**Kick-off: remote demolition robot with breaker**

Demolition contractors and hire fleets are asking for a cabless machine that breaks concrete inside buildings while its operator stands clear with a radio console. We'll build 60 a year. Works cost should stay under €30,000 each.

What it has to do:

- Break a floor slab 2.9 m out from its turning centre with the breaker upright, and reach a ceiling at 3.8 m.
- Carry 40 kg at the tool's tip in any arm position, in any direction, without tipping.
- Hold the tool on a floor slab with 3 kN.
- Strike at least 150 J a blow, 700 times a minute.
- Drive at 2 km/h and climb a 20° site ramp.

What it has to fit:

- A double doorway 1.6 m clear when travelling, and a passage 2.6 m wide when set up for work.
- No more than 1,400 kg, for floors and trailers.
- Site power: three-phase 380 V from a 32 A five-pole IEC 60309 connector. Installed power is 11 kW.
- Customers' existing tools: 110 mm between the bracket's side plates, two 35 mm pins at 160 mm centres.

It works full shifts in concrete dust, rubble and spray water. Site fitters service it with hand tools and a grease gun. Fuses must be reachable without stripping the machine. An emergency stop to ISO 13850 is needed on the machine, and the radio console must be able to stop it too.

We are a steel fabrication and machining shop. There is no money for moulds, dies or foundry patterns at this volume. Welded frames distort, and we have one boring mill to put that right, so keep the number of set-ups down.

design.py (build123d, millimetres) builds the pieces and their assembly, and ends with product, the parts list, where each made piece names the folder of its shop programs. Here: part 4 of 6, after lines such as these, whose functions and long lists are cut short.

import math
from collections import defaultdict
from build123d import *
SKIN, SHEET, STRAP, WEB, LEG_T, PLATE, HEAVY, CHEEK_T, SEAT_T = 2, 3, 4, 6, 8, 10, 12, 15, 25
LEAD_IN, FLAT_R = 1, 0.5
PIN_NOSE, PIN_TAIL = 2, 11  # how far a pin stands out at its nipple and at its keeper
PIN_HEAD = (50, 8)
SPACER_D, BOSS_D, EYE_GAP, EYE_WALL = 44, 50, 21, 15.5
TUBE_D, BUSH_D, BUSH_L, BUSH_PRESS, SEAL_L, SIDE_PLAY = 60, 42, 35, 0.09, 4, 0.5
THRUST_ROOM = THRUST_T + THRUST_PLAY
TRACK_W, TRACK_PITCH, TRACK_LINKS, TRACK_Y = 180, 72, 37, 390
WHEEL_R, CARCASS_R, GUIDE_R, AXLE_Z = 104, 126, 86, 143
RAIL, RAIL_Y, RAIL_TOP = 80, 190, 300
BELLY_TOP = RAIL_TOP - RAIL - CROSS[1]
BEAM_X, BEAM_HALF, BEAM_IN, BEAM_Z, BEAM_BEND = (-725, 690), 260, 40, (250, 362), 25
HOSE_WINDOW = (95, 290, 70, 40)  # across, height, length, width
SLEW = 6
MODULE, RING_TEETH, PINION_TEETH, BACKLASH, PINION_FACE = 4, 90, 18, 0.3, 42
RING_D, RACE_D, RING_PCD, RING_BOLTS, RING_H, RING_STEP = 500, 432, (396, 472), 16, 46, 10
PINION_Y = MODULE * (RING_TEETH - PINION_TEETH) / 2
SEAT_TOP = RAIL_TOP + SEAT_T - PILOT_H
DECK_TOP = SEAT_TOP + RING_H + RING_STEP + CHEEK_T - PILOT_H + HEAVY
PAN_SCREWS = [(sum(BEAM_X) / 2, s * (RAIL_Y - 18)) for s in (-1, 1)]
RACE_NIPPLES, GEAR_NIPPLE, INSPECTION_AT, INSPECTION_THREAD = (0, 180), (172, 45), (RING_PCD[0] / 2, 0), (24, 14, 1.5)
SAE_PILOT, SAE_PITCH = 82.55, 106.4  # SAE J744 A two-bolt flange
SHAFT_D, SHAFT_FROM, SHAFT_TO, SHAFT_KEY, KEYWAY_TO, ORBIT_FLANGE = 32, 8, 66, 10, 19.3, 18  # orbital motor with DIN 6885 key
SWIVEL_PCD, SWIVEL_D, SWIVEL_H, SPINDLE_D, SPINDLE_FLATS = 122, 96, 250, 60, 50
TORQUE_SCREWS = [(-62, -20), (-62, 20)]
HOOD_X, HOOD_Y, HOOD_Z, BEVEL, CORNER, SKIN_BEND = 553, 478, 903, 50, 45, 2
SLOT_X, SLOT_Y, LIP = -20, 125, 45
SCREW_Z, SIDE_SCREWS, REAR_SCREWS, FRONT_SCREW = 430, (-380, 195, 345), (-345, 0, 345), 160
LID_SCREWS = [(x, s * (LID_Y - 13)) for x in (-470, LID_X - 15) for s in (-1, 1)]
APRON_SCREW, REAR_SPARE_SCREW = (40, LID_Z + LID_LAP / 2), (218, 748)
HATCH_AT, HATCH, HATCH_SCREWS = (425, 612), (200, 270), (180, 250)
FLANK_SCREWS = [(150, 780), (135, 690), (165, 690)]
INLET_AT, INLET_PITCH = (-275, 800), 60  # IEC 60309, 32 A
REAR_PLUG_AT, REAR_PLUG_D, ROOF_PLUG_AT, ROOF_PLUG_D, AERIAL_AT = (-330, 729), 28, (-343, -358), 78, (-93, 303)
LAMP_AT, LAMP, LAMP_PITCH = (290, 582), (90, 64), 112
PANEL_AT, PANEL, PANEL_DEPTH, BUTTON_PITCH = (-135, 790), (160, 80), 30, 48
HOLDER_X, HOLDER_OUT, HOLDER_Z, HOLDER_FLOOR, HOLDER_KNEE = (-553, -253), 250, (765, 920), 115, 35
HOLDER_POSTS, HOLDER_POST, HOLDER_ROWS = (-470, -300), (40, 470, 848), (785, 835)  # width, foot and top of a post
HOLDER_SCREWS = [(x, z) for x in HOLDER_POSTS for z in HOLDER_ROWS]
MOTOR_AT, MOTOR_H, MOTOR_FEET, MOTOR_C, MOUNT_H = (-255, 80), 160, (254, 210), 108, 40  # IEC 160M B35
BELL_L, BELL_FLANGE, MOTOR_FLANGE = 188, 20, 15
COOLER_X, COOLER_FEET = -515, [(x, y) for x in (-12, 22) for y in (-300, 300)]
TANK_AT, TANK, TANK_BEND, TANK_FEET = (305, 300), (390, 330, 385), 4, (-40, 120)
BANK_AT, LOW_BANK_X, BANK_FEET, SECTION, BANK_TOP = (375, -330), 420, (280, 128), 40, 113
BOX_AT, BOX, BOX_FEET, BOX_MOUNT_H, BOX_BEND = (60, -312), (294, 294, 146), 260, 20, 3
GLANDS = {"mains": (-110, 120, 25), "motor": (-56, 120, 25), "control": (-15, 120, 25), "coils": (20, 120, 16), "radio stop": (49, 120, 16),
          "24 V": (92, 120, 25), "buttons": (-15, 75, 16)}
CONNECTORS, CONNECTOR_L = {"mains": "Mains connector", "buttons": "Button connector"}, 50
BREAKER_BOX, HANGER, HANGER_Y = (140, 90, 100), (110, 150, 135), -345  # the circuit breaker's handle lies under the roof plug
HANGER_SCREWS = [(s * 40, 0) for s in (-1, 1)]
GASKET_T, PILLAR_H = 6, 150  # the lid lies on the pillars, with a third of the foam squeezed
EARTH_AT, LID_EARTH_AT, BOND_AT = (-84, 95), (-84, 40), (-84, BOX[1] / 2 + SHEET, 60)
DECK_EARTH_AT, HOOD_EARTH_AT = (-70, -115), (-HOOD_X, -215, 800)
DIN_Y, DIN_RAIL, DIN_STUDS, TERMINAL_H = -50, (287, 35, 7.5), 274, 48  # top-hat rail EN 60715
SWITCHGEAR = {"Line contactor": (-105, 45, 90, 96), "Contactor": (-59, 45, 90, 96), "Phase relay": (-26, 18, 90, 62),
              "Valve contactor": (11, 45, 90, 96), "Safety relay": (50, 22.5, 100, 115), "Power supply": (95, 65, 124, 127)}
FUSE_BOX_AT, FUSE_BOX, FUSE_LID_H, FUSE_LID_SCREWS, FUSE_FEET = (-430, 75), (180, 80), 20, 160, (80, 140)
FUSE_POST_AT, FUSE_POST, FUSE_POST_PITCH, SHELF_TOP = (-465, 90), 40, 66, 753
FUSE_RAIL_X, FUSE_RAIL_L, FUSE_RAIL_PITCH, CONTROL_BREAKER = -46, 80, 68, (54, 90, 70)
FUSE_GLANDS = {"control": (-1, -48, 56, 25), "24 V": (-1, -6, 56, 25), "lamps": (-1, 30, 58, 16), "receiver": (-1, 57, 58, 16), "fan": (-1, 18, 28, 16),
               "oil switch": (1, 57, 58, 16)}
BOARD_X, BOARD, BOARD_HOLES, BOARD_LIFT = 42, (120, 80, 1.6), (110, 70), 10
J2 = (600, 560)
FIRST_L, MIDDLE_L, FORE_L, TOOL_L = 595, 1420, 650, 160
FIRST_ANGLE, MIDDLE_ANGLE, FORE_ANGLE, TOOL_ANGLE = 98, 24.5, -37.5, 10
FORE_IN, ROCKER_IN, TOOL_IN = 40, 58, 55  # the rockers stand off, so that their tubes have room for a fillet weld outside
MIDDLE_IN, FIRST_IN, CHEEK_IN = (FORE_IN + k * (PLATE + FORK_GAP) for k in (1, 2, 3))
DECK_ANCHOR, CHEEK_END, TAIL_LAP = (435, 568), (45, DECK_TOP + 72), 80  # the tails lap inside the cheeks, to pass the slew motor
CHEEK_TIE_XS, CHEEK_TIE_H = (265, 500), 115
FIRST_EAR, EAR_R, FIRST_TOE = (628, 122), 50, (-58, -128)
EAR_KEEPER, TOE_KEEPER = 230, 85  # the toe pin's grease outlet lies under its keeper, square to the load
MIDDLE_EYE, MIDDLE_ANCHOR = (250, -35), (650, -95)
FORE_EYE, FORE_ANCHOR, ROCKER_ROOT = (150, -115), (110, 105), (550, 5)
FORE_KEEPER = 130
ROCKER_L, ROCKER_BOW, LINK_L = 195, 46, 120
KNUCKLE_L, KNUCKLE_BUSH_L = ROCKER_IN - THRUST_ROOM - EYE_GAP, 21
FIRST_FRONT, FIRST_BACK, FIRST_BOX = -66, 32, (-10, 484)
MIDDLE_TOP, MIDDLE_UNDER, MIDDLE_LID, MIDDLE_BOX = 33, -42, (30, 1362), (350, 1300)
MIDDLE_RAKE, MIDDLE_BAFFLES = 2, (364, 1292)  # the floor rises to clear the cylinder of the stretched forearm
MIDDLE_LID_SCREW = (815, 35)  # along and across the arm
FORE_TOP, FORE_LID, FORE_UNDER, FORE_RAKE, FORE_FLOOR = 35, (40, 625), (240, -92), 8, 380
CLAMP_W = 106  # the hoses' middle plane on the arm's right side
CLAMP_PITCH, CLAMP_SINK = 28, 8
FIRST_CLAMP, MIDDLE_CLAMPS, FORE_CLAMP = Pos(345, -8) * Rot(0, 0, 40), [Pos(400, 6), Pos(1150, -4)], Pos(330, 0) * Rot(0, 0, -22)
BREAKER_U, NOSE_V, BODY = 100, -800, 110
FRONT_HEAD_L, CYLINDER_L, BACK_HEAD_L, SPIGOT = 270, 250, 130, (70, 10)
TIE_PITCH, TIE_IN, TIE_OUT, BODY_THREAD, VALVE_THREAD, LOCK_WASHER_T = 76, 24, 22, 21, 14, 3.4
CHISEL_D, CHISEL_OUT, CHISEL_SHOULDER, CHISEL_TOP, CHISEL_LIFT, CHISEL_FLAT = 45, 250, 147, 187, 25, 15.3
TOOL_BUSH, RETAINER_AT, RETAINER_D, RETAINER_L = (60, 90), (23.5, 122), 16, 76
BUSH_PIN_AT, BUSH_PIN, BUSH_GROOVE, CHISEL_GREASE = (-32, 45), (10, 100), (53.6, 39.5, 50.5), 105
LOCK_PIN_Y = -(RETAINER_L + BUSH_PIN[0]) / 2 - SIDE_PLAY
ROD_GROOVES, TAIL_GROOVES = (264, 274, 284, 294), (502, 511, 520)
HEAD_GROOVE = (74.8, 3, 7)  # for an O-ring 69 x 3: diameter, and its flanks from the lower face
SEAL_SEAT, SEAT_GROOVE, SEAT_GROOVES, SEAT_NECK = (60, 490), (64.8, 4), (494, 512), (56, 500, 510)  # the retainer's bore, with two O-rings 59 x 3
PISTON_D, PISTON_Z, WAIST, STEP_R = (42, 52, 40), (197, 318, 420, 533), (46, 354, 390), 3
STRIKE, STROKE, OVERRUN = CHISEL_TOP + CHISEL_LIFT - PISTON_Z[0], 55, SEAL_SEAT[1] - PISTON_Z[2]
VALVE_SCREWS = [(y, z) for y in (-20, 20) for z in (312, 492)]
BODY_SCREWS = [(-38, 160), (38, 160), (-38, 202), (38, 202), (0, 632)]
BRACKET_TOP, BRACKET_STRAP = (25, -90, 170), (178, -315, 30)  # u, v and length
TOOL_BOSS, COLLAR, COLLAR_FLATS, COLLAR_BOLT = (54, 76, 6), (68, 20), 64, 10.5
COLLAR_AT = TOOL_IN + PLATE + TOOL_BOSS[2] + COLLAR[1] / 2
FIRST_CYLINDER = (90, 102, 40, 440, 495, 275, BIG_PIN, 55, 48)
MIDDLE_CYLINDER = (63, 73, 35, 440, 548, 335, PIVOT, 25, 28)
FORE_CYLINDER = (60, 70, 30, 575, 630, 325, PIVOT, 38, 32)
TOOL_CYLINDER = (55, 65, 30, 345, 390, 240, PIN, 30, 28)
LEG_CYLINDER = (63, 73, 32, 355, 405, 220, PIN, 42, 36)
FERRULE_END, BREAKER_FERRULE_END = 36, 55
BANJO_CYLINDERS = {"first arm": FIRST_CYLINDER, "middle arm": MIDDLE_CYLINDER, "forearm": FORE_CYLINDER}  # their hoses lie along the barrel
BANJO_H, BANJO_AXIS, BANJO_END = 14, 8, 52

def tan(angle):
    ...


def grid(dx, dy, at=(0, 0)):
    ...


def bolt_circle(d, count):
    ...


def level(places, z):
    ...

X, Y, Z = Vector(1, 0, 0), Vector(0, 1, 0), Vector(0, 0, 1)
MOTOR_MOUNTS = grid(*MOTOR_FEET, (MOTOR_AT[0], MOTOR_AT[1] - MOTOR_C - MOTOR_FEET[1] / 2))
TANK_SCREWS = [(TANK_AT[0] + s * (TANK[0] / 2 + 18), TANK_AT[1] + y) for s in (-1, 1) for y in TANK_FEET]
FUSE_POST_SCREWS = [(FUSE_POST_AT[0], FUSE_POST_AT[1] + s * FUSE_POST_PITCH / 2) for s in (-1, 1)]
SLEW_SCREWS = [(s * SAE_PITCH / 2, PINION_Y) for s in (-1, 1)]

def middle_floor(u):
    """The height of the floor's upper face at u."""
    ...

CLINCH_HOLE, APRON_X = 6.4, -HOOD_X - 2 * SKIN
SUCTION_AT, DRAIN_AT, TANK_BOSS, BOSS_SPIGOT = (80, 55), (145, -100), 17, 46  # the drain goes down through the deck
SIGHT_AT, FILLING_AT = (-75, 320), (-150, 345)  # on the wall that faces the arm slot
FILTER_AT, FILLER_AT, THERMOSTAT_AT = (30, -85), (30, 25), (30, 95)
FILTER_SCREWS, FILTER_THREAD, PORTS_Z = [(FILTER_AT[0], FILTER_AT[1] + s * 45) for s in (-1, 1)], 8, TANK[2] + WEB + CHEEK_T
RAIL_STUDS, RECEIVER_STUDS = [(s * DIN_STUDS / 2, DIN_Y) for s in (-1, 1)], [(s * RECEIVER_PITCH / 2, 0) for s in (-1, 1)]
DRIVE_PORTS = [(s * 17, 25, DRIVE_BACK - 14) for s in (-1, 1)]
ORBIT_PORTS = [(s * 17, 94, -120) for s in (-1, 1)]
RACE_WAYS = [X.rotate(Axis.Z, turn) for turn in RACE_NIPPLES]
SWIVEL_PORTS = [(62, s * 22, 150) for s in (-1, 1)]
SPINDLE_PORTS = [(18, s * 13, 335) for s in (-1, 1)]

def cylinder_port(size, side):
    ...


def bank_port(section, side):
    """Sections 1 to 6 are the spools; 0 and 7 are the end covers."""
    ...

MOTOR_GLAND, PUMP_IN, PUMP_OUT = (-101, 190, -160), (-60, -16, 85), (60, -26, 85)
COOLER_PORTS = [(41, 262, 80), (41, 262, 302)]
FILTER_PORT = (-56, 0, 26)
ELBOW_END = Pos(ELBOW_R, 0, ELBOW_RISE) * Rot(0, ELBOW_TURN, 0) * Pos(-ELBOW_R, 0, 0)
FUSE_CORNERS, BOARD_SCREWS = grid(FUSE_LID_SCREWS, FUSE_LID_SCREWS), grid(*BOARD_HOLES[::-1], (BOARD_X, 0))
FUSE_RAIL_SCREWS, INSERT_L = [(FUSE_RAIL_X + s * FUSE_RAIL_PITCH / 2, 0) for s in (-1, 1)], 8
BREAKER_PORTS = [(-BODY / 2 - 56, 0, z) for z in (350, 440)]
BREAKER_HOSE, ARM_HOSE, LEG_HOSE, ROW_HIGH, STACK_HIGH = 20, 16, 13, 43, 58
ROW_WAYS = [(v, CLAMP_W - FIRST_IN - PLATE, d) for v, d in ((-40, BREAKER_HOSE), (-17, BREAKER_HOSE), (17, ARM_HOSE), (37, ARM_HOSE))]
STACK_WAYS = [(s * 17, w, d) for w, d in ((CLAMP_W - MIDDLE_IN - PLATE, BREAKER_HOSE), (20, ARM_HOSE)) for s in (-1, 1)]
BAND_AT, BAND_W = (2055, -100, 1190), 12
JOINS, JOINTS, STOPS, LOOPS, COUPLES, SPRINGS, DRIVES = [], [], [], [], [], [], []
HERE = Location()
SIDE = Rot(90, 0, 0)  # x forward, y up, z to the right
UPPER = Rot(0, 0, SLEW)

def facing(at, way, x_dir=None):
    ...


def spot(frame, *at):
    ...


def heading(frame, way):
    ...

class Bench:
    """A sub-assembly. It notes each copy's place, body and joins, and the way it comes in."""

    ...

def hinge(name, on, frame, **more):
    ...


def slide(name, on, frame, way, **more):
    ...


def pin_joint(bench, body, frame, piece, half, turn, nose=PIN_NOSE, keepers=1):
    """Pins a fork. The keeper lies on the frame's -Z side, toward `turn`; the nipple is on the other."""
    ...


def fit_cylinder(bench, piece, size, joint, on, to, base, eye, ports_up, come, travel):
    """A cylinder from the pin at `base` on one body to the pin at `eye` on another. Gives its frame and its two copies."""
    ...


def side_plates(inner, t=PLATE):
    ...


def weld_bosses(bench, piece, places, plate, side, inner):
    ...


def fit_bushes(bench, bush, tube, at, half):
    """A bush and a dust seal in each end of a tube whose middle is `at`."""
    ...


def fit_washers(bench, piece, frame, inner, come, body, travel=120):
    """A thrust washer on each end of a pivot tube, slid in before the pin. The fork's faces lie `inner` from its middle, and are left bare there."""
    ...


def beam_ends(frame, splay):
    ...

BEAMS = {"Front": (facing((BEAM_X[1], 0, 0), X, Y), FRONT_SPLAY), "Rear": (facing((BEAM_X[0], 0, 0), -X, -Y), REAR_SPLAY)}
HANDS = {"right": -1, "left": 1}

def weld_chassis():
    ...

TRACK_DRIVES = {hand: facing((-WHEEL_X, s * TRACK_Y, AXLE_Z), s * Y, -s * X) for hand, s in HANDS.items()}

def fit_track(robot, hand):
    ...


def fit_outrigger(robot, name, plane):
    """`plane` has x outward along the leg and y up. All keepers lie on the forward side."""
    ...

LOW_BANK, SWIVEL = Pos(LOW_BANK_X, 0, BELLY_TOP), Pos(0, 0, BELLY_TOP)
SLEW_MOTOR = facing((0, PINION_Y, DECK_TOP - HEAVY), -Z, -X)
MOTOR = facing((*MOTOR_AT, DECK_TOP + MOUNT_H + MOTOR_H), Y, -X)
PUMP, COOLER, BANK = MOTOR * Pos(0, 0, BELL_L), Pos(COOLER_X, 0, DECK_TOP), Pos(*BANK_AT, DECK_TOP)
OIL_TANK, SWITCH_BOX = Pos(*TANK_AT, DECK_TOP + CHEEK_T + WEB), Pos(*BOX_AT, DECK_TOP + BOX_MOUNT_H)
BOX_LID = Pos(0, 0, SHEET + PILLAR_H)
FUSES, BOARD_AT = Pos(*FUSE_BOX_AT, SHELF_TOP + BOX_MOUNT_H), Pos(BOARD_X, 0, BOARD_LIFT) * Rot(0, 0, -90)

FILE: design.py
def fit_slew(robot):
    robot.put("Lower valve bank", LOW_BANK)
    robot.screws("Cap screw M8x20", level(grid(*BANK_FEET, (LOW_BANK_X, 0)), BELLY_TOP + 12), Z)
    robot.step([robot.copy("Swivel housing", SWIVEL), robot.copy("Swivel spindle", UPPER * SWIVEL, "slew")], Z, 300)
    robot.screws("Cap screw M8x20", level(bolt_circle(SWIVEL_PCD, 4), BELLY_TOP + 12), Z)
    robot.put("Gear pan", Pos(0, 0, RAIL_TOP))
    robot.screws("Button screw M6x10", level(PAN_SCREWS, RAIL_TOP + SKIN), Z)
    rings = [robot.copy("Slew inner ring", Pos(0, 0, SEAT_TOP)), robot.copy("Slew outer ring", UPPER * Pos(0, 0, SEAT_TOP), "slew")]
    robot.step(rings, Z, 250)
    robot.screws("Cap screw M12x50", level(bolt_circle(RING_PCD[0], RING_BOLTS), SEAT_TOP + RING_H - 13), Z, 80)
    robot.body, robot.frame = "slew", UPPER
    for way in RACE_WAYS:
        robot.screws("Grease nipple", [way * RING_D / 2 + Z * (SEAT_TOP + (RING_H + RING_STEP) / 2)], way)
    deck = Bench("deck weldment", "slew", UPPER)
    plate = deck.put("Deck", Pos(0, 0, DECK_TOP - HEAVY))
    deck.put("Deck seat", Pos(0, 0, DECK_TOP - HEAVY - CHEEK_T), -Z, weld=plate)
    walls = []
    for side, at in zip((-1, 1), side_plates(CHEEK_IN, CHEEK_T)):
        bench = Bench(f"deck cheek {side + 2}", "slew", UPPER * SIDE)
        cheek = bench.put("Deck cheek", at)
        weld_bosses(bench, "Deck boss", [Pos(*DECK_ANCHOR)], cheek, side, CHEEK_IN)
        walls.append((bench, cheek))
    (foot, left), (wall, right) = walls  # welded up and bored in line before it goes on the deck
    ties = foot.put("Cheek tie", [across(x, DECK_TOP, 90) for x in CHEEK_TIE_XS], weld=left)
    foot.fit(wall)
    deck.fit(foot)
    JOINS.extend([*[[right, tie, "weld"] for tie in ties], *[[rib, plate, "weld"] for rib in (left, right, *ties)]])
    for at, cheek in zip(side_plates(CHEEK_IN - CHEEK_T, CHEEK_T), (left, right)):
        deck.put("Cheek tail", SIDE * at, weld=[cheek, plate])
    deck.put("Hood lug", [at * Pos(0, 0, -PLATE) for places in HOOD_FIXINGS.values() for at in places], weld=plate)
    deck.put("Earth stud", Pos(*DECK_EARTH_AT, DECK_TOP), weld=plate)
    robot.fit(deck, Z, 200)
    robot.screws("Cap screw M12x45", level(bolt_circle(RING_PCD[1], RING_BOLTS), DECK_TOP), Z, 60)
    robot.put("Inspection plug", Pos(*INSPECTION_AT, DECK_TOP), travel=40)
    robot.put("Grease nipple", Pos(*GEAR_NIPPLE, DECK_TOP), travel=40)
    robot.put("Torque arm", Pos(0, 0, DECK_TOP), -X, 80)
    robot.screws("Cap screw M8x20", level(TORQUE_SCREWS, DECK_TOP + PLATE), Z)
    drive = Bench("slew drive", "slew pinion", UPPER * SLEW_MOTOR)
    shaft = Rot(0, 0, SLEW * RING_TEETH / PINION_TEETH - 90)
    pair = [drive.copy("Orbital motor", HERE, "slew"), drive.copy("Orbital shaft", shaft)]
    drive.step(pair, Z, 0)
    pinion = drive.put("Slew pinion", shaft * Pos(0, 0, SHAFT_TO + 1) * Rot(180, 0, 0), Z, 80)
    drive.put("Shaft washer", Pos(0, 0, SHAFT_TO + 1), Z, 30)
    drive.screws("Cap screw M8x20", [(0, 0, SHAFT_TO + 1 + WEB)], Z)
    robot.fit(drive, Z, 350)
    robot.screws("Cap screw M12x30", level(SLEW_SCREWS, DECK_TOP - HEAVY + ORBIT_FLANGE), Z)
    hinge("slew", "chassis", Pos(0, 0, SEAT_TOP + RING_H / 2), range=[-180 - SLEW, 180 - SLEW])  # the operator keeps it to one turn, for the cable
    hinge("slew pinion", "slew", UPPER * Pos(0, PINION_Y, DECK_TOP))
    COUPLES.append({"follows": "slew pinion", "drive": "slew", "ratio": -RING_TEETH / PINION_TEETH, "between": [pinion, rings[0]]})
    DRIVES.append({"joint": "slew", "by": pair, "rated": 1800, "peak": 2100, "speed": 36, "brake": True})  # 315 cm3 at 10 MPa through 5 : 1


def upright(at, out):
    return facing(at, out, Z.cross(out))


# The screw places of each cover, on the inside of its skin
HOOD_FIXINGS = {"hood": [*[upright((x, s * HOOD_Y, SCREW_Z), s * Y) for s in (-1, 1) for x in SIDE_SCREWS[:2]],
                         *[upright((-HOOD_X, y, SCREW_Z), -X) for y in REAR_SCREWS]],
                **{hand: [upright((SIDE_SCREWS[2], s * HOOD_Y, SCREW_Z), s * Y), upright((HOOD_X, s * FRONT_SCREW, SCREW_Z), X)] for hand, s in HANDS.items()}}


def fit_power_pack(robot):
    robot.put("Motor mount", [Pos(*at, DECK_TOP) for at in MOTOR_MOUNTS], travel=40)
    pack = Bench("motor and pump", "slew", UPPER * MOTOR)
    pair = [pack.copy("Motor stator", HERE), pack.copy("Motor rotor", HERE, "pump drive")]
    pack.step(pair, Z, 0)
    pack.put("Coupling", travel=80, body="pump drive")
    pack.put("Bell housing", travel=200)
    for x, y in bolt_circle(300, 4):  # brought in from the side, ahead of the fins
        bolt = pack.copy("Hex bolt M16x35", facing((x, y, -MOTOR_FLANGE), -Z))
        pack.steps.append({"put": [bolt], "path": [spot(UPPER, 0, -40, 0), spot(UPPER, -2 * x, 0, 0)]})
    pump = [pack.copy("Pump body", Pos(0, 0, BELL_L)), pack.copy("Pump shaft", Pos(0, 0, BELL_L), "pump drive")]
    pack.step(pump, Z, 70)
    pack.screws("Hex bolt M10x35", [(s * SAE_PITCH / 2, 0, BELL_L + ORBIT_FLANGE) for s in (-1, 1)], Z)
    robot.fit(pack)
    bolts = [robot.copy("Hex bolt M12x30", Pos(*at, DECK_TOP + MOUNT_H + 18)) for at in MOTOR_MOUNTS]
    robot.steps.append({"put": bolts, "path": [[0, 0, 31], spot(UPPER, 0, -600, 0)]})  # slid in under the motor's fins
    hinge("pump drive", "slew", pack.frame)
    DRIVES.append({"joint": "pump drive", "by": pair, "rated": 72, "peak": 165, "speed": 8760})  # 11 kW at 1460 rpm
    robot.put("Oil cooler", COOLER, travel=450)
    robot.screws("Cap screw M8x20", [spot(COOLER, *at, 10) for at in COOLER_FEET], Z)

    tank = Bench("oil tank", "slew", UPPER * OIL_TANK)
    floor = tank.put("Tank floor", Pos(0, 0, -WEB))
    tank.put("Tank foot", [Pos(0, y, -WEB - CHEEK_T) for y in TANK_FEET], -Z, weld=floor)
    rear = tank.put("Tank rear wall", weld=floor)
    front = tank.put("Tank front wall", Rot(0, 0, 180), travel=450, weld=[floor, rear])
    ports = {"Suction strainer": facing((-TANK[0] / 2, *SUCTION_AT), -X), "Drain plug": facing((*DRAIN_AT, -WEB), -Z),
             **{piece: facing((x, -TANK[1] / 2, z), -Y) for piece, (x, z) in (("Sight glass", SIGHT_AT), ("Filling coupling", FILLING_AT))}}
    for piece, at in ports.items():
        tank.put("Tank boss", at, heading(at, Z), weld=floor if piece == "Drain plug" else rear)
    tank.put("Port plate", Pos(0, 0, TANK[2] + WEB), weld=tank.put("Tank lid", Pos(0, 0, TANK[2]), weld=[rear, front]))
    for piece, at in ports.items():
        tank.put(piece, at * Pos(0, 0, TANK_BOSS), heading(at, Z))
    for piece, at in (("Return filter", FILTER_AT), ("Filler breather", FILLER_AT), ("Temperature switch", THERMOSTAT_AT)):
        tank.put(piece, Pos(*at, PORTS_Z))
    tank.screws("Cap screw M6x12", level(FILTER_SCREWS, PORTS_Z + 6), Z)
    robot.fit(tank)
    robot.screws("Hex bolt M10x25", level(TANK_SCREWS, DECK_TOP + CHEEK_T), Z, 500)
    robot.put("Valve bank", BANK, travel=500)
    robot.screws("Cap screw M8x20", level(grid(*BANK_FEET, BANK_AT), DECK_TOP + 12), Z)


def fit_electrics(robot):
    box = Bench("electrical box", "slew", UPPER * SWITCH_BOX)
    shell = box.put("Electrical box")
    box.put("Earth stud", Pos(*EARTH_AT, SHEET), weld=shell)
    box.put("Earth stud", facing(BOND_AT, Y), Y, weld=shell)
    box.put("Clinch stud", [Pos(*at) for at in RAIL_STUDS], -Z, 25, press=shell)
    for name, (x, z, d) in GLANDS.items():
        box.put(CONNECTORS.get(name, f"Cable gland M{d}"), facing((x, BOX[1] / 2 + SHEET, z), Y), Y, 30)
        box.put(f"Lock nut M{d}", facing((x, BOX[1] / 2, z), -Y), -Y, 20)
    gear = Bench("switchgear", "slew", box.frame * Pos(0, DIN_Y, SHEET))
    rail = gear.put("DIN rail")
    for name, (x, *_) in SWITCHGEAR.items():
        gear.put(name, Pos(x, 0, DIN_RAIL[2]), X, clamp=rail)  # by its spring clip
    box.fit(gear, Z, 170)
    box.screws("Lock nut M5", level(RAIL_STUDS, SHEET + 1), Z)
    robot.put("Box mount", [Pos(*at, DECK_TOP) for at in grid(BOX_FEET, BOX_FEET, BOX_AT)], travel=40)
    robot.fit(box)
    robot.put("Lid pillar", [SWITCH_BOX * Pos(*at, SHEET) for at in grid(BOX_FEET, BOX_FEET)])
    lid = Bench("box lid", "slew", box.frame * BOX_LID)
    sheet = lid.put("Box lid")
    lid.put("Earth stud", facing((*LID_EARTH_AT, 0), -Z), -Z, weld=sheet)
    lid.put("Clinch stud", [Pos(*at) for at in RECEIVER_STUDS], -Z, 25, press=sheet)
    lid.put("Lid gasket", Pos(0, 0, -GASKET_T), -Z, 60, glue=sheet)
    lid.put("Radio receiver", Pos(0, 0, SHEET))
    lid.screws("Lock nut M5", level(RECEIVER_STUDS, SHEET + 4), Z)
    robot.fit(lid, Z, 350)
    seats = [SWITCH_BOX * BOX_LID * Pos(*at, SHEET) for at in grid(BOX_FEET, BOX_FEET)]
    robot.put("Sealing washer", seats, travel=30)
    robot.put("Cap screw M6x12", [at * Pos(0, 0, 1) for at in seats], travel=30)


def fit_fuse_box(robot):
    stand = Bench("fuse stand", "slew", UPPER)
    foot = stand.put("Fuse post foot", Pos(0, 0, DECK_TOP))
    post = stand.put("Fuse post", Pos(*FUSE_POST_AT, (DECK_TOP + SHELF_TOP) / 2) * Rot(0, 90, 0), weld=foot)
    stand.put("Fuse shelf", Pos(0, 0, SHELF_TOP - LEG_T), weld=post)
    robot.steps += [{"group": stand.name, "steps": stand.steps}, {"put": ["@" + stand.name], "path": [spot(UPPER, 0, 15, 0), [0, 0, 500]]}]  # past the fan
    robot.screws("Cap screw M8x20", level(FUSE_POST_SCREWS, DECK_TOP + LEG_T), Z)
    robot.put("Box mount", [Pos(*at, SHELF_TOP) for at in grid(*FUSE_FEET, FUSE_BOX_AT)], travel=40)
    box = Bench("fuse box with fittings", "slew", UPPER * FUSES)
    box.put("Fuse box")
    for side, x, z, d in FUSE_GLANDS.values():
        box.screws(f"Cable gland M{d}", [(x, side * FUSE_BOX[0] / 2, z)], side * Y, 30)
        box.screws(f"Lock nut M{d}", [(x, side * (FUSE_BOX[0] / 2 - SHEET), z)], -side * Y, 20)
    gear = Bench("control breaker on its rail", "slew", box.frame * Pos(FUSE_RAIL_X, 0, BOARD_LIFT))
    gear.put("Control breaker", Pos(0, 0, DIN_RAIL[2]), X, clamp=gear.put("Short DIN rail"))  # by its spring clip
    box.fit(gear, Z, 120)
    box.screws("Button screw M5x8", level(FUSE_RAIL_SCREWS, BOARD_LIFT + 1), Z)
    box.put("Relay board", BOARD_AT, travel=120)
    box.screws("Cap screw M3x6", level(BOARD_SCREWS, BOARD_LIFT + BOARD[2]), Z)
    robot.fit(box)
    seats = [FUSES * Pos(*at, SHEET) for at in grid(*FUSE_FEET)]
    robot.put("Sealing washer", seats, travel=120)
    robot.put("Cap screw M6x12", [at * Pos(0, 0, 1) for at in seats], travel=120)
    robot.put("Fuse box lid", FUSES * Pos(0, 0, FUSE_BOX[1] + FUSE_LID_H) * Rot(180, 0, 0), travel=60)
    robot.screws("Button screw M5x12", [spot(FUSES, *at, FUSE_BOX[1] + 5) for at in FUSE_CORNERS], Z)


def meeting(a, reach_a, b, reach_b):
    """Where two links from the frames a and b meet, to the left of a-b. Gives the frame of each link."""
    gap = (a.inverse() * b).position
    along = math.atan2(gap.Y, gap.X)
    corner = lambda near, far: math.acos((near ** 2 + gap.length ** 2 - far ** 2) / (2 * near * gap.length))
    return a * Rot(0, 0, math.degrees(along + corner(reach_a, reach_b))), a * Pos(gap) * Rot(0, 0, 180 + math.degrees(along - corner(reach_b, reach_a)))


FIRST = UPPER * SIDE * Pos(*J2) * Rot(0, 0, FIRST_ANGLE)
MIDDLE = FIRST * Pos(FIRST_L, 0) * Rot(0, 0, MIDDLE_ANGLE - FIRST_ANGLE)
FORE = MIDDLE * Pos(MIDDLE_L, 0) * Rot(0, 0, FORE_ANGLE - MIDDLE_ANGLE)
TOOL = FORE * Pos(FORE_L, 0) * Rot(0, 0, TOOL_ANGLE - FORE_ANGLE)
ROCKER, LINK = meeting(FORE * Pos(*ROCKER_ROOT), ROCKER_L, TOOL * Pos(TOOL_L, 0), LINK_L)
BREAKER = TOOL * facing((BREAKER_U, NOSE_V, 0), Y, X)


def across(u, v, turn=0):
    """The place of a plate that spans a link, from (u, v) along `turn`; its thickness lies to the left."""
    return Pos(u, v) * Rot(0, 0, turn) * facing((0, 0, 0), Y, X)


def weld_link(name, frame, side_piece, inner, bosses, doublers, webs, baffles, tubes, knuckle=None):
    """Welds a box link on its left side plate, closes it with the right one, and bushes its pivot tubes."""
    walls = []
    for side, at in zip((-1, 1), side_plates(inner)):
        bench = Bench(f"{name} {'weldment' if side < 0 else 'right wall'}", name, frame)
        plate = bench.put(side_piece, at)
        for piece, *places in bosses:
            weld_bosses(bench, piece, [Pos(*p) for p in places], plate, side, inner)
        for piece, place, t in doublers:
            bench.put(piece, place * Pos(0, 0, inner + PLATE if side > 0 else -inner - PLATE - t), side * Z, 60, weld=plate)
        walls.append((bench, plate))
    (link, left), (wall, right) = walls
    seats = [(link.put(piece, Pos(*at, -half), weld=left), at, half) for piece, at, half in tubes]  # first, while the torch gets all round them
    spans = [link.put(piece, at, weld=left) for piece, at in webs]
    spans += [link.put(piece, at, weld=[left, *spans]) for piece, at in baffles]
    link.fit(wall)
    JOINS.extend([right, other, "weld"] for other in spans + [seat[0] for seat in seats])
    if knuckle:  # a bushed boss through each side, with the cylinder's eye between them
        ends = [Pos(*knuckle) * Rot(turn, 0, 0) * Pos(0, 0, EYE_GAP) for turn in (180, 0)]
        for at, eye in zip(ends, [link.put("Knuckle boss", at, heading(at, Z), 60, weld=plate) for at, plate in zip(ends, (left, right))]):
            for piece, z, way in (("Knuckle bush", SEAL_L, Z), ("Small dust seal", 0, -Z), ("Small dust seal", KNUCKLE_L - SEAL_L, Z)):
                link.put(piece, at * Pos(0, 0, z), heading(at, way), 30, press=eye)
    for tube, at, half in seats:
        fit_bushes(link, "Small bush" if tube.startswith("Rocker") else "Pivot bush", tube, Pos(*at), half)
    return link


def fit_clamp(bench, piece, screw, at, high):
    bench.put(piece, at, Z, 80)
    bench.screws(screw, [spot(at, s * CLAMP_PITCH / 2, 0, high - CLAMP_SINK) for s in (-1, 1)], Z, 80)


FIRST_CLAMP_AT = FIRST_CLAMP * Pos(0, 0, FIRST_IN + PLATE)
MIDDLE_CLAMPS_AT = [at * Pos(0, 0, MIDDLE_IN + PLATE) for at in MIDDLE_CLAMPS]
FORE_CLAMP_AT = FORE_CLAMP * Pos(0, 0, FORE_IN + PLATE)


def build_breaker():
    hammer = Bench("breaker unit", "breaker", BREAKER)
    head = hammer.put("Front head")
    hammer.put("Tool bush", come=-Z, travel=120)
    hammer.put("Thrust bush", travel=150, press=head)
    hammer.put("Spring pin", facing((BUSH_PIN_AT[0], -BUSH_PIN[1] / 2, BUSH_PIN_AT[1]), Y), Y, 130, press=head)
    hammer.put("Grease nipple", facing((-BODY / 2, 0, CHISEL_GREASE), -X), -X, 30)
    hammer.put("Tie rod", [Pos(*at, FRONT_HEAD_L - TIE_IN) for at in grid(TIE_PITCH, TIE_PITCH)], travel=50)
    barrel = Bench("breaker cylinder with piston", "breaker", BREAKER)
    barrel.put("Breaker cylinder")
    for piece, z in (("Piston rod seal", ROD_GROOVES[2]), ("Piston rod seal", ROD_GROOVES[1]), ("Piston wiper", ROD_GROOVES[0])):
        barrel.put(piece, Pos(0, 0, z), -Z, 40)
    for z in SEAT_GROOVES:
        barrel.put("Retainer O-ring", Pos(0, 0, z + SEAT_GROOVE[1] / 2), travel=50)
    barrel.put("Piston", travel=350, body="piston")
    retainer = Bench("retainer with seals", "breaker", BREAKER)
    retainer.put("Seal retainer")
    for piece, z in zip(("Piston seal", "Gas seal"), TAIL_GROOVES[1:]):
        retainer.put(piece, Pos(0, 0, z), travel=30)
    barrel.fit(retainer, Z, 80)
    hammer.fit(barrel)
    top = FRONT_HEAD_L + CYLINDER_L + BACK_HEAD_L
    back = Bench("back head with seal", "breaker", BREAKER)
    back.put("Back head")
    back.put("Head O-ring", Pos(0, 0, FRONT_HEAD_L + CYLINDER_L + sum(HEAD_GROOVE[1:]) / 2), -Z, 30)
    back.put("Nitrogen valve", Pos(0, 0, top), travel=30)
    hammer.fit(back, Z, 200)
    for piece, z in (("Lock washer", top), ("Nut M16", top + LOCK_WASHER_T)):
        hammer.put(piece, [Pos(*at, z) for at in grid(TIE_PITCH, TIE_PITCH)], travel=40)
    hammer.put("Breaker valve", come=-X, travel=40)
    hammer.screws("Cap screw M8x50", [(-BODY / 2 - 40, y, z) for y, z in VALVE_SCREWS], -X, 80)
    walls = []
    for side, at in zip((-1, 1), side_plates(TOOL_IN)):
        bench = Bench(f"breaker side {side + 2}", "breaker", TOOL)
        plate = bench.put("Breaker side", at)
        for u in (0, TOOL_L):
            eye = bench.put("Tool boss", facing((u, 0, side * (TOOL_IN + PLATE)), side * Z), side * Z, 40, weld=plate)
            bench.put("Pin collar", Pos(u, 0, side * COLLAR_AT) * Rot(0, 0, 90), side * Z, 40, weld=eye)
        walls.append((bench, plate))
    (bracket, left), (wall, right) = walls  # tacked up on the body with a shim of 0.3, which the bolts draw shut
    spans = [bracket.put("Bracket top", across(*BRACKET_TOP[:2]), weld=left), bracket.put("Bracket strap", across(*BRACKET_STRAP[:2], 90), weld=left)]
    bracket.fit(wall)
    JOINS.extend([right, other, "weld"] for other in spans)
    hammer.fit(bracket, X, 250)
    for s in (-1, 1):
        for piece, out in (("Lock washer", 0), ("Hex bolt M16x30", LOCK_WASHER_T)):
            hammer.screws(piece, [(x, s * (TOOL_IN + PLATE + out), z) for x, z in BODY_SCREWS], s * Y, 50)
    hammer.put("Chisel", come=-Z, travel=220, body="chisel")
    hammer.put("Retaining pin", facing((RETAINER_AT[0], -RETAINER_L / 2, RETAINER_AT[1]), Y), -Y, 130)
    hammer.put("Spring pin", facing((-BUSH_PIN[1] / 2, LOCK_PIN_Y, RETAINER_AT[1]), X), -X, 130, press=head)
    return hammer

def fit_arm(robot):
    way = lambda frame, to: heading(UPPER.inverse() * frame, to)
    barrels = {}
    hinge("first arm", "slew", FIRST, range=[30 - FIRST_ANGLE, 140 - FIRST_ANGLE])
    hinge("middle arm", "first arm", MIDDLE, range=[end + FIRST_ANGLE - MIDDLE_ANGLE for end in (-108, -18)])
    hinge("forearm", "middle arm", FORE, range=[end + MIDDLE_ANGLE - FORE_ANGLE for end in (-100, 23)])
    hinge("breaker", "forearm", TOOL, range=[end + FORE_ANGLE - TOOL_ANGLE for end in (-14, 106)])
    hinge("rocker", "forearm", ROCKER)
    hinge("tool link", "breaker", LINK)
    LOOPS.append({"between": ["tool link", "rocker"], "at": spot(LINK, LINK_L, 0), "axis": heading(LINK, Z)})

    def cylinder(joint, piece, size, on, to, base, eye, ports_up, rated, peak, speed):
        """Torques at 16 MPa: rated is what lifts the load on the shortest lever of the range, peak the full bore on the longest."""
        barrels[joint], pair = fit_cylinder(robot, piece, size, joint, on, to, base, eye, ports_up, Y, 130)
        DRIVES.append({"joint": joint, "by": pair, "rated": rated, "peak": peak, "speed": speed, "brake": True})

    first = weld_link("first arm", FIRST, "First arm side", FIRST_IN, [("Long boss", FIRST_TOE), ("Ear boss", FIRST_EAR)],
                      [("Pivot doubler", Pos(FIRST_L, 0) * Rot(0, 0, 190), HEAVY), ("Ear doubler", Pos(*FIRST_EAR) * Rot(0, 0, EAR_KEEPER), HEAVY)],
                      [("First arm web", across(FIRST_BOX[0], v)) for v in (FIRST_FRONT, FIRST_BACK)],
                      [("First arm baffle", across(FIRST_BOX[1] - 8, FIRST_FRONT + WEB, 90))], [("Foot pivot tube", (0, 0), CHEEK_IN - THRUST_ROOM)])
    fit_clamp(first, "Row hose clamp", "Cap screw M8x45", FIRST_CLAMP_AT, ROW_HIGH)
    robot.fit(first, way(FIRST, X))
    fit_washers(robot, "Thrust washer", FIRST, CHEEK_IN, -Y, "first arm", 300)
    pin_joint(robot, "slew", UPPER * SIDE * Pos(*J2), "Deck pin", CHEEK_IN + CHEEK_T, 215)
    cylinder("first arm", "First arm cylinder", FIRST_CYLINDER, "slew", "first arm", UPPER * SIDE * Pos(*DECK_ANCHOR), FIRST * Pos(*FIRST_EAR), True, 7500,
             16000, 20)
    pin_joint(robot, "slew", UPPER * SIDE * Pos(*DECK_ANCHOR), "Anchor pin", CHEEK_IN + CHEEK_T, -90)
    pin_joint(robot, "first arm", FIRST * Pos(*FIRST_EAR), "Ear pin", FIRST_IN + PLATE + HEAVY, EAR_KEEPER)

    middle = weld_link("middle arm", MIDDLE, "Middle arm side", MIDDLE_IN, [("Eye boss", MIDDLE_EYE, MIDDLE_ANCHOR)],
                       [("Pivot doubler", Pos(MIDDLE_L, 0) * Rot(0, 0, 180), HEAVY), ("Eye doubler", Pos(*MIDDLE_EYE), HEAVY), ("Belly doubler", HERE, WEB)],
                       [("Middle arm top", across(MIDDLE_LID[0], MIDDLE_TOP)), ("Middle arm floor", across(MIDDLE_BOX[0], MIDDLE_UNDER, MIDDLE_RAKE))],
                       [(piece, across(u, middle_floor(u), 90)) for piece, u in zip(("Middle arm baffle", "Elbow baffle"), MIDDLE_BAFFLES)],
                       [("Shoulder tube", (0, 0), FIRST_IN - THRUST_ROOM)])
    for at in MIDDLE_CLAMPS_AT:
        fit_clamp(middle, "Stacked hose clamp", "Cap screw M8x60", at, STACK_HIGH)
    middle.screws("Button screw M6x6", [(MIDDLE_LID_SCREW[0], MIDDLE_TOP + WEB, MIDDLE_LID_SCREW[1])], Y)  # it shuts the fixing point for a water hose's clip
    robot.fit(middle, way(FIRST, X), 300)
    fit_washers(robot, "Thrust washer", MIDDLE, FIRST_IN, Y, "middle arm")
    pin_joint(robot, "first arm", FIRST * Pos(FIRST_L, 0), "Shoulder pin", FIRST_IN + PLATE + HEAVY, 190)
    cylinder("middle arm", "Middle arm cylinder", MIDDLE_CYLINDER, "first arm", "middle arm", FIRST * Pos(*FIRST_TOE), MIDDLE * Pos(*MIDDLE_EYE), False,
             5700, 12500, 20)
    pin_joint(robot, "first arm", FIRST * Pos(*FIRST_TOE), "Long pin", FIRST_IN + PLATE, TOE_KEEPER)
    pin_joint(robot, "middle arm", MIDDLE * Pos(*MIDDLE_EYE), "Headed pin", MIDDLE_IN + PLATE + HEAVY, 0, FLAT_R + PIN_HEAD[1])

    fore = weld_link("forearm", FORE, "Forearm side", FORE_IN, [("Forearm boss", FORE_EYE), ("Short boss", FORE_ANCHOR)], [],
                     [("Forearm top", across(FORE_LID[0], FORE_TOP)), ("Forearm floor", across(*FORE_UNDER, FORE_RAKE))], [],
                     [("Elbow tube", (0, 0), MIDDLE_IN - THRUST_ROOM), ("Rocker tube", ROCKER_ROOT, ROCKER_IN - THRUST_ROOM),
                      ("Tool tube", (FORE_L, 0), TOOL_IN - SIDE_PLAY)])
    fit_clamp(fore, "Twin hose clamp", "Cap screw M8x60", FORE_CLAMP_AT, STACK_HIGH)
    robot.fit(fore, way(MIDDLE, X), 300)
    fit_washers(robot, "Thrust washer", FORE, MIDDLE_IN, Y, "forearm")
    pin_joint(robot, "middle arm", MIDDLE * Pos(MIDDLE_L, 0), "Elbow pin", MIDDLE_IN + PLATE + HEAVY, 180)
    cylinder("forearm", "Forearm cylinder", FORE_CYLINDER, "middle arm", "forearm", MIDDLE * Pos(*MIDDLE_ANCHOR), FORE * Pos(*FORE_EYE), False, 2450, 8500, 25)
    pin_joint(robot, "middle arm", MIDDLE * Pos(*MIDDLE_ANCHOR), "Forearm anchor pin", MIDDLE_IN + PLATE + WEB, 160)
    pin_joint(robot, "forearm", FORE * Pos(*FORE_EYE), "Forearm eye pin", FORE_IN + PLATE, FORE_KEEPER)

    knuckle = ROCKER * Pos(ROCKER_L, 0)
    cylinder("breaker", "Tool cylinder", TOOL_CYLINDER, "forearm", "rocker", FORE * Pos(*FORE_ANCHOR), knuckle, True, 1040, 6200, 40)
    pin_joint(robot, "forearm", FORE * Pos(*FORE_ANCHOR), "Short pin", FORE_IN + PLATE, -85)
    link = weld_link("tool link", LINK, "Link side", FORE_IN, [], [], [("Link web", across(32, -29))], [], [("Tool tube", (0, 0), TOOL_IN - SIDE_PLAY)],
                     (LINK_L, 0))
    robot.fit(link, way(FORE, X), 300)
    for side, at in zip((-1, 1), side_plates(ROCKER_IN, HEAVY)):
        robot.put("Rocker", UPPER.inverse() * ROCKER * at, way(ROCKER, side * Z), 60, "rocker")
    for at, turn, body in ((ROCKER, 42, "forearm"), (knuckle, 138, "tool link")):
        fit_washers(robot, "Small thrust washer", at, ROCKER_IN, Y, body)
        pin_joint(robot, "rocker", at, "Rocker pin", ROCKER_IN + HEAVY, turn, PIN_TAIL, keepers=2)

    robot.fit(build_breaker(), way(TOOL, -Y), 200)
    for u in (0, TOOL_L):
        at = UPPER.inverse() * TOOL * Pos(u, 0) * Rot(0, 0, 90) * Rot(180, 0, 0)
        robot.put("Tool pin", at, heading(at, Z), 220, "breaker")
        for piece, s in (("Hex bolt M10x80", 1), ("Lock nut M10", -1)):
            robot.screws(piece, [spot(at, s * COLLAR_FLATS / 2, 0, -COLLAR_AT)], s * Vector(heading(at, X)), 90, "breaker")
        robot.put("Grease nipple", at * Pos(0, 0, COLLAR_AT + COLLAR[1] / 2 + PIN_NOSE), heading(at, Z), 40, "breaker")
    slide("piston", "breaker", BREAKER * Pos(0, 0, PISTON_Z[1]), Z, range=[0, OVERRUN])
    slide("chisel", "breaker", BREAKER, Z, range=[0, CHISEL_LIFT], after={"piston": STRIKE + 5}, holds_by="load")
    STOPS.extend({"joint": joint, "at": at, "between": [joint.title() + "-1", other]} for joint, at, other in (
        ("chisel", 0, "Retaining pin-1"), ("chisel", CHISEL_LIFT, "Thrust bush-1"), ("piston", 0, "Breaker cylinder-1"), ("piston", OVERRUN, "Seal retainer-1")))
    # Oil lifts the 4 kg piston against nitrogen of 28 bar, which stores the blow. On the way down the valve joins the two galleries, so the
    # pump makes up only the 129 mm2 between their faces: about 200 J at 10 m/s, 870 times a minute on 30 L/min
    DRIVES.append({"joint": "piston", "by": ["Breaker cylinder-1", "Piston-1"], "rated": 7400, "peak": 8600, "speed": 10000})  # 738 mm2 at 100 to 117 bar
    return barrels


HOLDER = Pos(HOLDER_X[0] + SHEET, HOOD_Y + SKIN, HOLDER_Z[0])
INLET = upright((-HOOD_X - SKIN, *INLET_AT), -X)
MAIN_SWITCH = Pos(*ROOF_PLUG_AT, HOOD_Z - HANGER[2])
RECESS = upright((PANEL_AT[0], HOOD_Y - PANEL_DEPTH - SKIN, PANEL_AT[1]), Y)


def fit_covers(robot):
    def fasten(bench, key):
        robot.fit(bench, Z, 1500)
        for at in HOOD_FIXINGS[key]:
            robot.put("Washer M10", at * Pos(0, 0, SKIN), heading(at, Z), 30)
            robot.put("Button screw M10x16", at * Pos(0, 0, SKIN + 2), heading(at, Z), 30)

    def clinch(bench, sheet, points, inward):
        bench.put("Clinch nut", [facing(p, inward) for p in points], inward, 20, press=sheet)

    hood = Bench("hood", "slew", UPPER)
    shell = hood.put("Hood shell")
    rear = hood.put("Rear panel", come=-X, weld=shell)
    hood.put("Slot lip", [facing((SLOT_X, s * SLOT_Y, HOOD_Z - LIP / 2), s * Y, X) for s in (-1, 1)], X, 350, weld=shell)
    hood.put("Button recess", RECESS, -Z, 500, weld=shell)
    hood.put("Holder post", [Pos(x, HOOD_Y) * SIDE for x in HOLDER_POSTS], -Z, 500, weld=shell)
    hood.put("Earth stud", facing(HOOD_EARTH_AT, X), X, weld=rear)
    hood.put("Switch hanger", MAIN_SWITCH * Pos(0, HANGER_Y - ROOF_PLUG_AT[1], -SHEET), -Z, 500, weld=shell)
    clinch(hood, shell, level(LID_SCREWS, HOOD_Z), -Z)
    clinch(hood, shell, [(x, HOOD_Y, z) for x, z in FLANK_SCREWS], -Y)
    clinch(hood, rear, [spot(INLET, *at, -SKIN) for at in grid(INLET_PITCH, INLET_PITCH)], X)
    clinch(hood, rear, [(-HOOD_X, *at) for at in (APRON_SCREW, REAR_SPARE_SCREW)], X)
    for k, piece in enumerate(("Pilot lamp", "Start button", "Stop button")):
        hood.put(piece, RECESS * Pos((k - 1) * BUTTON_PITCH, 0, SKIN), Y, 90)
        hood.put("Lock nut M22", RECESS * Pos((k - 1) * BUTTON_PITCH, 0, -6), -Y, 50)
    hood.screws("Button screw M5x8", [(x, HOOD_Y + SKIN, z) for x, z in FLANK_SCREWS], Y)  # they shut the fixing points for accessories
    hood.screws("Button screw M5x8", [(-HOOD_X - SKIN, *REAR_SPARE_SCREW)], -X)
    hood.put("Circuit breaker", MAIN_SWITCH, X, 200)
    hood.screws("Button screw M5x12", [spot(MAIN_SWITCH, *at, -SHEET) for at in HANGER_SCREWS], -Z)
    inlet = hood.put("Power inlet", INLET, -X, 60)
    hood.screws("Button screw M5x12", [spot(INLET, *at, 6) for at in grid(INLET_PITCH, INLET_PITCH)], -X)
    hood.put("Service lid", come=(-1, 0, 1), travel=200)
    hood.screws("Button screw M5x8", level(LID_SCREWS, HOOD_Z + 2 * SKIN), Z)
    hood.screws("Button screw M5x8", [(APRON_X, *APRON_SCREW)], -X)
    hood.put("Roof plug", Pos(*ROOF_PLUG_AT, HOOD_Z + SKIN), Z, 30, snap=shell)
    hood.put("Rear plug", facing((-HOOD_X - SKIN, *REAR_PLUG_AT), -X), -X, 30, snap=rear)
    hood.put("Aerial", Pos(*AERIAL_AT, HOOD_Z + SKIN), Z, 30, magnet=shell)
    holder = Bench("console holder", "slew", UPPER * HOLDER)
    holder_tray = holder.put("Holder tray")
    for x, s in ((-SHEET, -1), (HOLDER_X[1] - HOLDER_X[0] - 2 * SHEET, 1)):
        holder.put("Holder end", facing((x, 0, 0), X, Y), s * X, weld=holder_tray)
    hood.fit(holder, Y, 60)
    hood.screws("Button screw M6x12", [(x, HOOD_Y + SKIN + SHEET, z) for x, z in HOLDER_SCREWS], Y, 20)
    fasten(hood, "hood")
    for hand, s in HANDS.items():
        cover = Bench(hand + " front cover", "slew", UPPER)
        front = cover.put(hand.title() + " front cover")
        side = cover.put(hand.title() + " cover side", come=s * Y, weld=front)
        cover.put("Cover rib", Pos(0, s * SLOT_Y + SKIN * (s > 0)) * SIDE, -s * Y, weld=front)
        lamp = upright((HOOD_X, s * LAMP_AT[0], LAMP_AT[1]), X)
        cover.put("Work lamp", lamp, -X)
        cover.screws("Button screw M5x8", [spot(lamp, k * LAMP_PITCH / 2, 0, SKIN) for k in (-1, 1)], X)
        hatch = upright((HATCH_AT[0], s * (HOOD_Y + SKIN), HATCH_AT[1]), s * Y)
        clinch(cover, side, [spot(hatch, *at, -SKIN) for at in grid(*HATCH_SCREWS)], -s * Y)
        cover.put("Side hatch", hatch, s * Y, 30)
        cover.screws("Button screw M5x8", [spot(hatch, *at, SKIN) for at in grid(*HATCH_SCREWS)], s * Y)
        fasten(cover, hand)
    robot.put("Power connector", INLET, -X, 110, press=inlet)  # a plug: its contact springs and the lid's catch hold it
    robot.put("Radio console", HOLDER * Pos((HOLDER_X[1] - HOLDER_X[0]) / 2 - SHEET, 0, SHEET), rests=holder_tray)


def port_frame(size, side):
    return facing(cylinder_port(size, side), Y, X)


def fit_hose_ends(robot, barrels):
    ends = [("Breaker ferrule", "breaker", BREAKER * facing(at, -X)) for at in BREAKER_PORTS]
    for s in (-1, 1):
        ends += [("Banjo hose end", joint + " barrel", barrels[joint] * port_frame(size, s) * Rot(0, 0, 180 * (joint == "forearm")))
                 for joint, size in BANJO_CYLINDERS.items()]
        ends.append(("Hose elbow", "breaker barrel", barrels["breaker"] * port_frame(TOOL_CYLINDER, s)))
        ends += [("Hose ferrule", name + " barrel", at * port_frame(LEG_CYLINDER, s)) for name, at in barrels.items() if name.endswith("leg")]
    for piece, body, frame in ends:
        at = robot.frame.inverse() * frame
        robot.put(piece, at, heading(at, Z), 30, body)
    robot.put("Hose band", Pos(*BAND_AT), -Y, 60, "forearm")


def lay_out():
    """Builds the whole robot in its order of assembly. Gives the steps and the frame of each cylinder."""
    robot, barrels = Bench("robot", "chassis"), {}
    robot.fit(weld_chassis())
    for hand in HANDS:
        fit_track(robot, hand)
    for end, (frame, splay) in BEAMS.items():
        for plane in beam_ends(frame, splay):
            name = f"{end.lower()} {'left' if plane.position.Y > 0 else 'right'} leg"
            barrels[name] = fit_outrigger(robot, name, plane)
    fit_slew(robot)
    barrels.update(fit_arm(robot))
    fit_power_pack(robot)
    fit_electrics(robot)  # after the motor, whose foot bolts the box covers
    fit_fuse_box(robot)
    fit_hose_ends(robot, barrels)
    fit_covers(robot)
    return robot.steps, barrels


BUNDLE_DROP, BUNDLE_Y, BUNDLE_Z = 440, -112, 492  # the arm's hoses come down beside the right cheek and pass under the arm's foot


def on(body, frame, *corners):
    return [(body, Vector(spot(frame, *at))) for at in corners]


def deck(*corners):
    return on("slew", UPPER, *corners)


def port(body, frame, at, way, lead):
    """A connection, and the first corner, `lead` out from it."""
    return on(body, frame, at, tuple(Vector(at) + way * lead))


def line(d, *runs, bend=None, finish="black rubber"):
    """A hose or cable along corners, each rounded to `bend` or to what room there is. A corner on no body is a loop between two."""
    bodies, points = zip(*[corner for run in runs for corner in run])
    legs = [b - a for a, b in zip(points, points[1:])]
    tans = [0, *[tan(a.get_angle(b) / 2) for a, b in zip(legs, legs[1:])], 0]
    room = [leg.length / (tans[k] + tans[k + 1] + 1e-6) for k, leg in enumerate(legs)]
    backs = [0, *[min(bend or 3.5 * d, room[k], room[k + 1]) * tans[k + 1] for k in range(len(legs) - 1)], 0]
    through = []
    for k, leg in enumerate(legs):
        way = leg.normalized()
        ends = [(bodies[k] or bodies[k + 1], points[k] + way * backs[k]), (bodies[k + 1] or bodies[k], points[k + 1] - way * backs[k + 1])]
        if leg.length - backs[k] - backs[k + 1] < 2:
            del ends[0 if k else 1]
        marks = [[body, [round(v, 1) for v in at], [round(v, 3) for v in way]] for body, at in ends]
        through += [mark for mark in marks if mark not in through]
    return {"d": d, "finish": finish, "through": through}


def spool(section, side, high):
    """Up from a port of the deck's valve bank to a height."""
    return port("slew", UPPER * BANK, bank_port(section, side), Z, high - DECK_TOP - BANK_TOP)


def banjo(size, side):
    """A banjo fitting on a cylinder's port, for a hose that lies along the barrel."""
    x, y, z = cylinder_port(size, side)
    return (x, y + BANJO_AXIS, z)


def supply_hoses():
    """Tank to pump, bank, cooler and filter; then the pairs to the swivel, to the lower bank and to the slew motor."""
    pump, cooler, tank = UPPER * PUMP, UPPER * COOLER, UPPER * OIL_TANK
    hoses = [line(35, port("slew", tank, (-TANK[0] / 2 - TANK_BOSS - 30, *SUCTION_AT), -X, 55), port("slew", pump, PUMP_IN, -X, 55)[::-1]),
             line(BREAKER_HOSE, port("slew", pump, PUMP_OUT, X, 75), deck((-390, 353, 730), (22, 353, 730), (22, -308, 730)), spool(7, 1, 730)[::-1]),
             line(BREAKER_HOSE, spool(7, -1, 704), deck((-26, -352, 704), (-26, 262, 712), (-320, 262, 712)), port("slew", cooler, COOLER_PORTS[1], X, 60)[::-1]),
             line(BREAKER_HOSE, port("slew", cooler, COOLER_PORTS[0], X, 200), deck((-95, 300, 482), (-95, 300, 855)),
                  port("slew", tank * Pos(*FILTER_AT, PORTS_Z), FILTER_PORT, -X, 70)[::-1])]
    for k, s in enumerate((1, -1)):
        hoses += [line(ARM_HOSE, spool(0, s, 575 + 22 * k), deck((235, -13 * s, 575 + 22 * k)), port("slew", UPPER * SWIVEL, SPINDLE_PORTS[k], X, 217)[::-1]),
                  line(ARM_HOSE, port("chassis", SWIVEL, SWIVEL_PORTS[k], X, 60), port("chassis", LOW_BANK, bank_port(0, -s), Z, 58)[::-1]),
                  line(LEG_HOSE, spool(1, s, 655 + 18 * k), deck((70 - 20 * k, -70, 655 + 18 * k), (17 * s, 290, 655 + 18 * k)),
                       port("slew", UPPER * SLEW_MOTOR, ORBIT_PORTS[k], Y, 52)[::-1])]
    return hoses


def chassis_hoses(barrels):
    """A pair to each track motor, and a pair through the end beam to each leg."""
    hoses = []
    for n, (hand, s) in enumerate(HANDS.items()):
        for k, near in enumerate((1, -1)):
            high = 277 + 15 * k
            rise = lambda section: port("chassis", LOW_BANK, bank_port(section, s * near), Z, high - BELLY_TOP - BANK_TOP)
            along = lambda section: LOW_BANK_X + bank_port(section, 0)[0]
            lane = s * (128 + 8 * near)
            hoses.append(line(LEG_HOSE, rise(3 + n), on("chassis", HERE, (along(3 + n), lane, high), (-255 - 25 * k, lane, high),
                                                        (-365 - 25 * k, lane, AXLE_Z + DRIVE_PORTS[0][1])),
                              port("chassis", TRACK_DRIVES[hand], DRIVE_PORTS[k == n], -Z, TRACK_Y + DRIVE_PORTS[0][2] - abs(lane))[::-1]))
            lane = s * (HOSE_WINDOW[0] + 8 * near)
            for end, section, x, out in (("rear", 1 + n, BEAM_X[0], -1), ("front", 5 + n, BEAM_X[1], 1)):
                leg = f"{end} {hand} leg"
                hoses.append(line(LEG_HOSE, rise(section),
                                  on("chassis", HERE, (along(section) + out * (35 - 22 * k), lane, high), (x + out * (100 + 10 * k), lane, high),
                                     (x + out * (178 + 20 * k), s * 165, 290 + 15 * k), (x + out * (172 + 22 * k), s * 250, 350 + 8 * k),
                                     (x + out * (35 + 22 * k), s * (275 + 16 * k), 404)),
                                  port(leg + " barrel", barrels[leg] * port_frame(LEG_CYLINDER, -near * s * out), (0, 0, FERRULE_END), Z, 90)[::-1], bend=60))
    return hoses


def arm_hoses(barrels):
    def under_the_foot(section, side, v):
        high = 655 - 12 * side
        return spool(section, side, high) + deck((BUNDLE_DROP + v, BUNDLE_Y, high), (BUNDLE_DROP + v, BUNDLE_Y, BUNDLE_Z + v))

    def up_the_arm(section, side, row, stack):
        v, (across_arm, w, _) = row[0], stack
        return [*under_the_foot(section, side, v), *on(None, UPPER, (745 - v, BUNDLE_Y, BUNDLE_Z + v)),
                *on("first arm", FIRST * FIRST_CLAMP_AT, (-215 + v / 3, v, row[1]), (215 + 1.1 * v, v, row[1])),
                *on(None, MIDDLE, (-60 - v, 56 + 0.9 * v, CLAMP_W - v / 8)),
                *on("middle arm", MIDDLE, (150, 38 + 0.9 * v, w + MIDDLE_IN + PLATE)),
                *on("middle arm", MIDDLE * MIDDLE_CLAMPS_AT[0], (-60, across_arm, w), (90, across_arm, w)),
                *on("middle arm", MIDDLE * MIDDLE_CLAMPS_AT[1], (-90, across_arm, w), (75, across_arm, w))]

    hoses = []
    for k, s in enumerate((-1, 1)):
        # First arm cylinder: a loop inside the hood
        x, y, z = banjo(FIRST_CYLINDER, s)
        hoses.append(line(ARM_HOSE, spool(2, s, 650 - 12 * s), deck((315, -200 + 12 * s, 660 - 12 * s)),
                          on(None, UPPER, (300 + 12 * s, -170 + 12 * s, 805 - 12 * s)),
                          on("first arm barrel", barrels["first arm"], (228 - 12 * s, y, z), (x + BANJO_END, y, z))))
        # Middle arm cylinder: under the foot and round the barrel
        x, y, z = banjo(MIDDLE_CYLINDER, -s)
        v = -70 + 9 * s
        hoses.append(line(ARM_HOSE, under_the_foot(4, s, v), on(None, UPPER, (745 - v, BUNDLE_Y, BUNDLE_Z + v)),
                          on("middle arm barrel", barrels["middle arm"], (200 - 10 * s, 4 - v, BUNDLE_Y - 6), (200 - 10 * s, y, z), (x + BANJO_END, y, z)), bend=150))
        # Forearm cylinder: a loop under the cover, up the first arm's back, over the middle arm and down its left side
        x, y, z = banjo(FORE_CYLINDER, s)
        hoses.append(line(ARM_HOSE, spool(3, s, 610), deck((355, -266 + 11 * s, 675 - 10 * s), (355, -266 + 11 * s, 835 - 11 * s),
                                                           (385, -155 - 7 * s, 835 - 11 * s)), on(None, UPPER, (400 + 8 * s, -100, 735 - 14 * s)),
                          on("first arm", FIRST, (190 - 12 * s, FIRST_BACK + 34, 42 + 8.5 * s), (450, FIRST_BACK + 18, 36 + 9 * s)),
                          on(None, MIDDLE, (-42, 58, 36 + 9 * s)),
                          on("middle arm", MIDDLE, (70 + 5 * s, MIDDLE_TOP + 16, 36 + 9 * s), (230 + 20 * s, MIDDLE_TOP + 19, -92), (470 + 16 * s, -150, -88)),
                          on(None, barrels["forearm"], (-50 + 10 * s, y, z)), on("forearm barrel", barrels["forearm"], (x - BANJO_END, y, z)), bend=70))
        # Tool cylinder: along the right side, with a loop ahead of the elbow
        hoses.append(line(ARM_HOSE, up_the_arm(6, s, ROW_WAYS[2 + k], STACK_WAYS[2 + k]),
                          on(None, MIDDLE, (MIDDLE_L - 20, -52 + 10 * s, 84)),
                          on("forearm", FORE, (250, 66 + 10 * s, 72), (440 - 6 * s, 235, 44 + 12 * s)),
                          port("breaker barrel", barrels["breaker"] * port_frame(TOOL_CYLINDER, s) * ELBOW_END, (0, 0, FERRULE_END), Z, 195)[::-1], bend=200))
        # Breaker: along the right side, with hanging loops for the tilt
        droop = [[(1895, -95, 1010), (1895, -90, 860), (2030, -70, 860), (2150, -25, 985)], [(2020, -120, 960), (2045, -100, 815)]][k]
        hoses.append(line(BREAKER_HOSE, up_the_arm(5, s, ROW_WAYS[k], STACK_WAYS[k]), on(None, MIDDLE, (MIDDLE_L + 25 + 8 * s, -4 + 17 * s, CLAMP_W + 6)),
                          on("forearm", FORE * FORE_CLAMP_AT, (-110, *STACK_WAYS[k][:2]), (130, *STACK_WAYS[k][:2])),
                          on("forearm", UPPER * Pos(*BAND_AT), *[(s * BREAKER_HOSE / 2, 0, z) for z in (70, 0, -50)]),
                          on("forearm", UPPER, *droop[:-1]), on(None, UPPER, droop[-1]),
                          port("breaker", BREAKER * Pos(-BREAKER_FERRULE_END, 0), BREAKER_PORTS[1 - k], -X, 40)[::-1], bend=200))
    return hoses
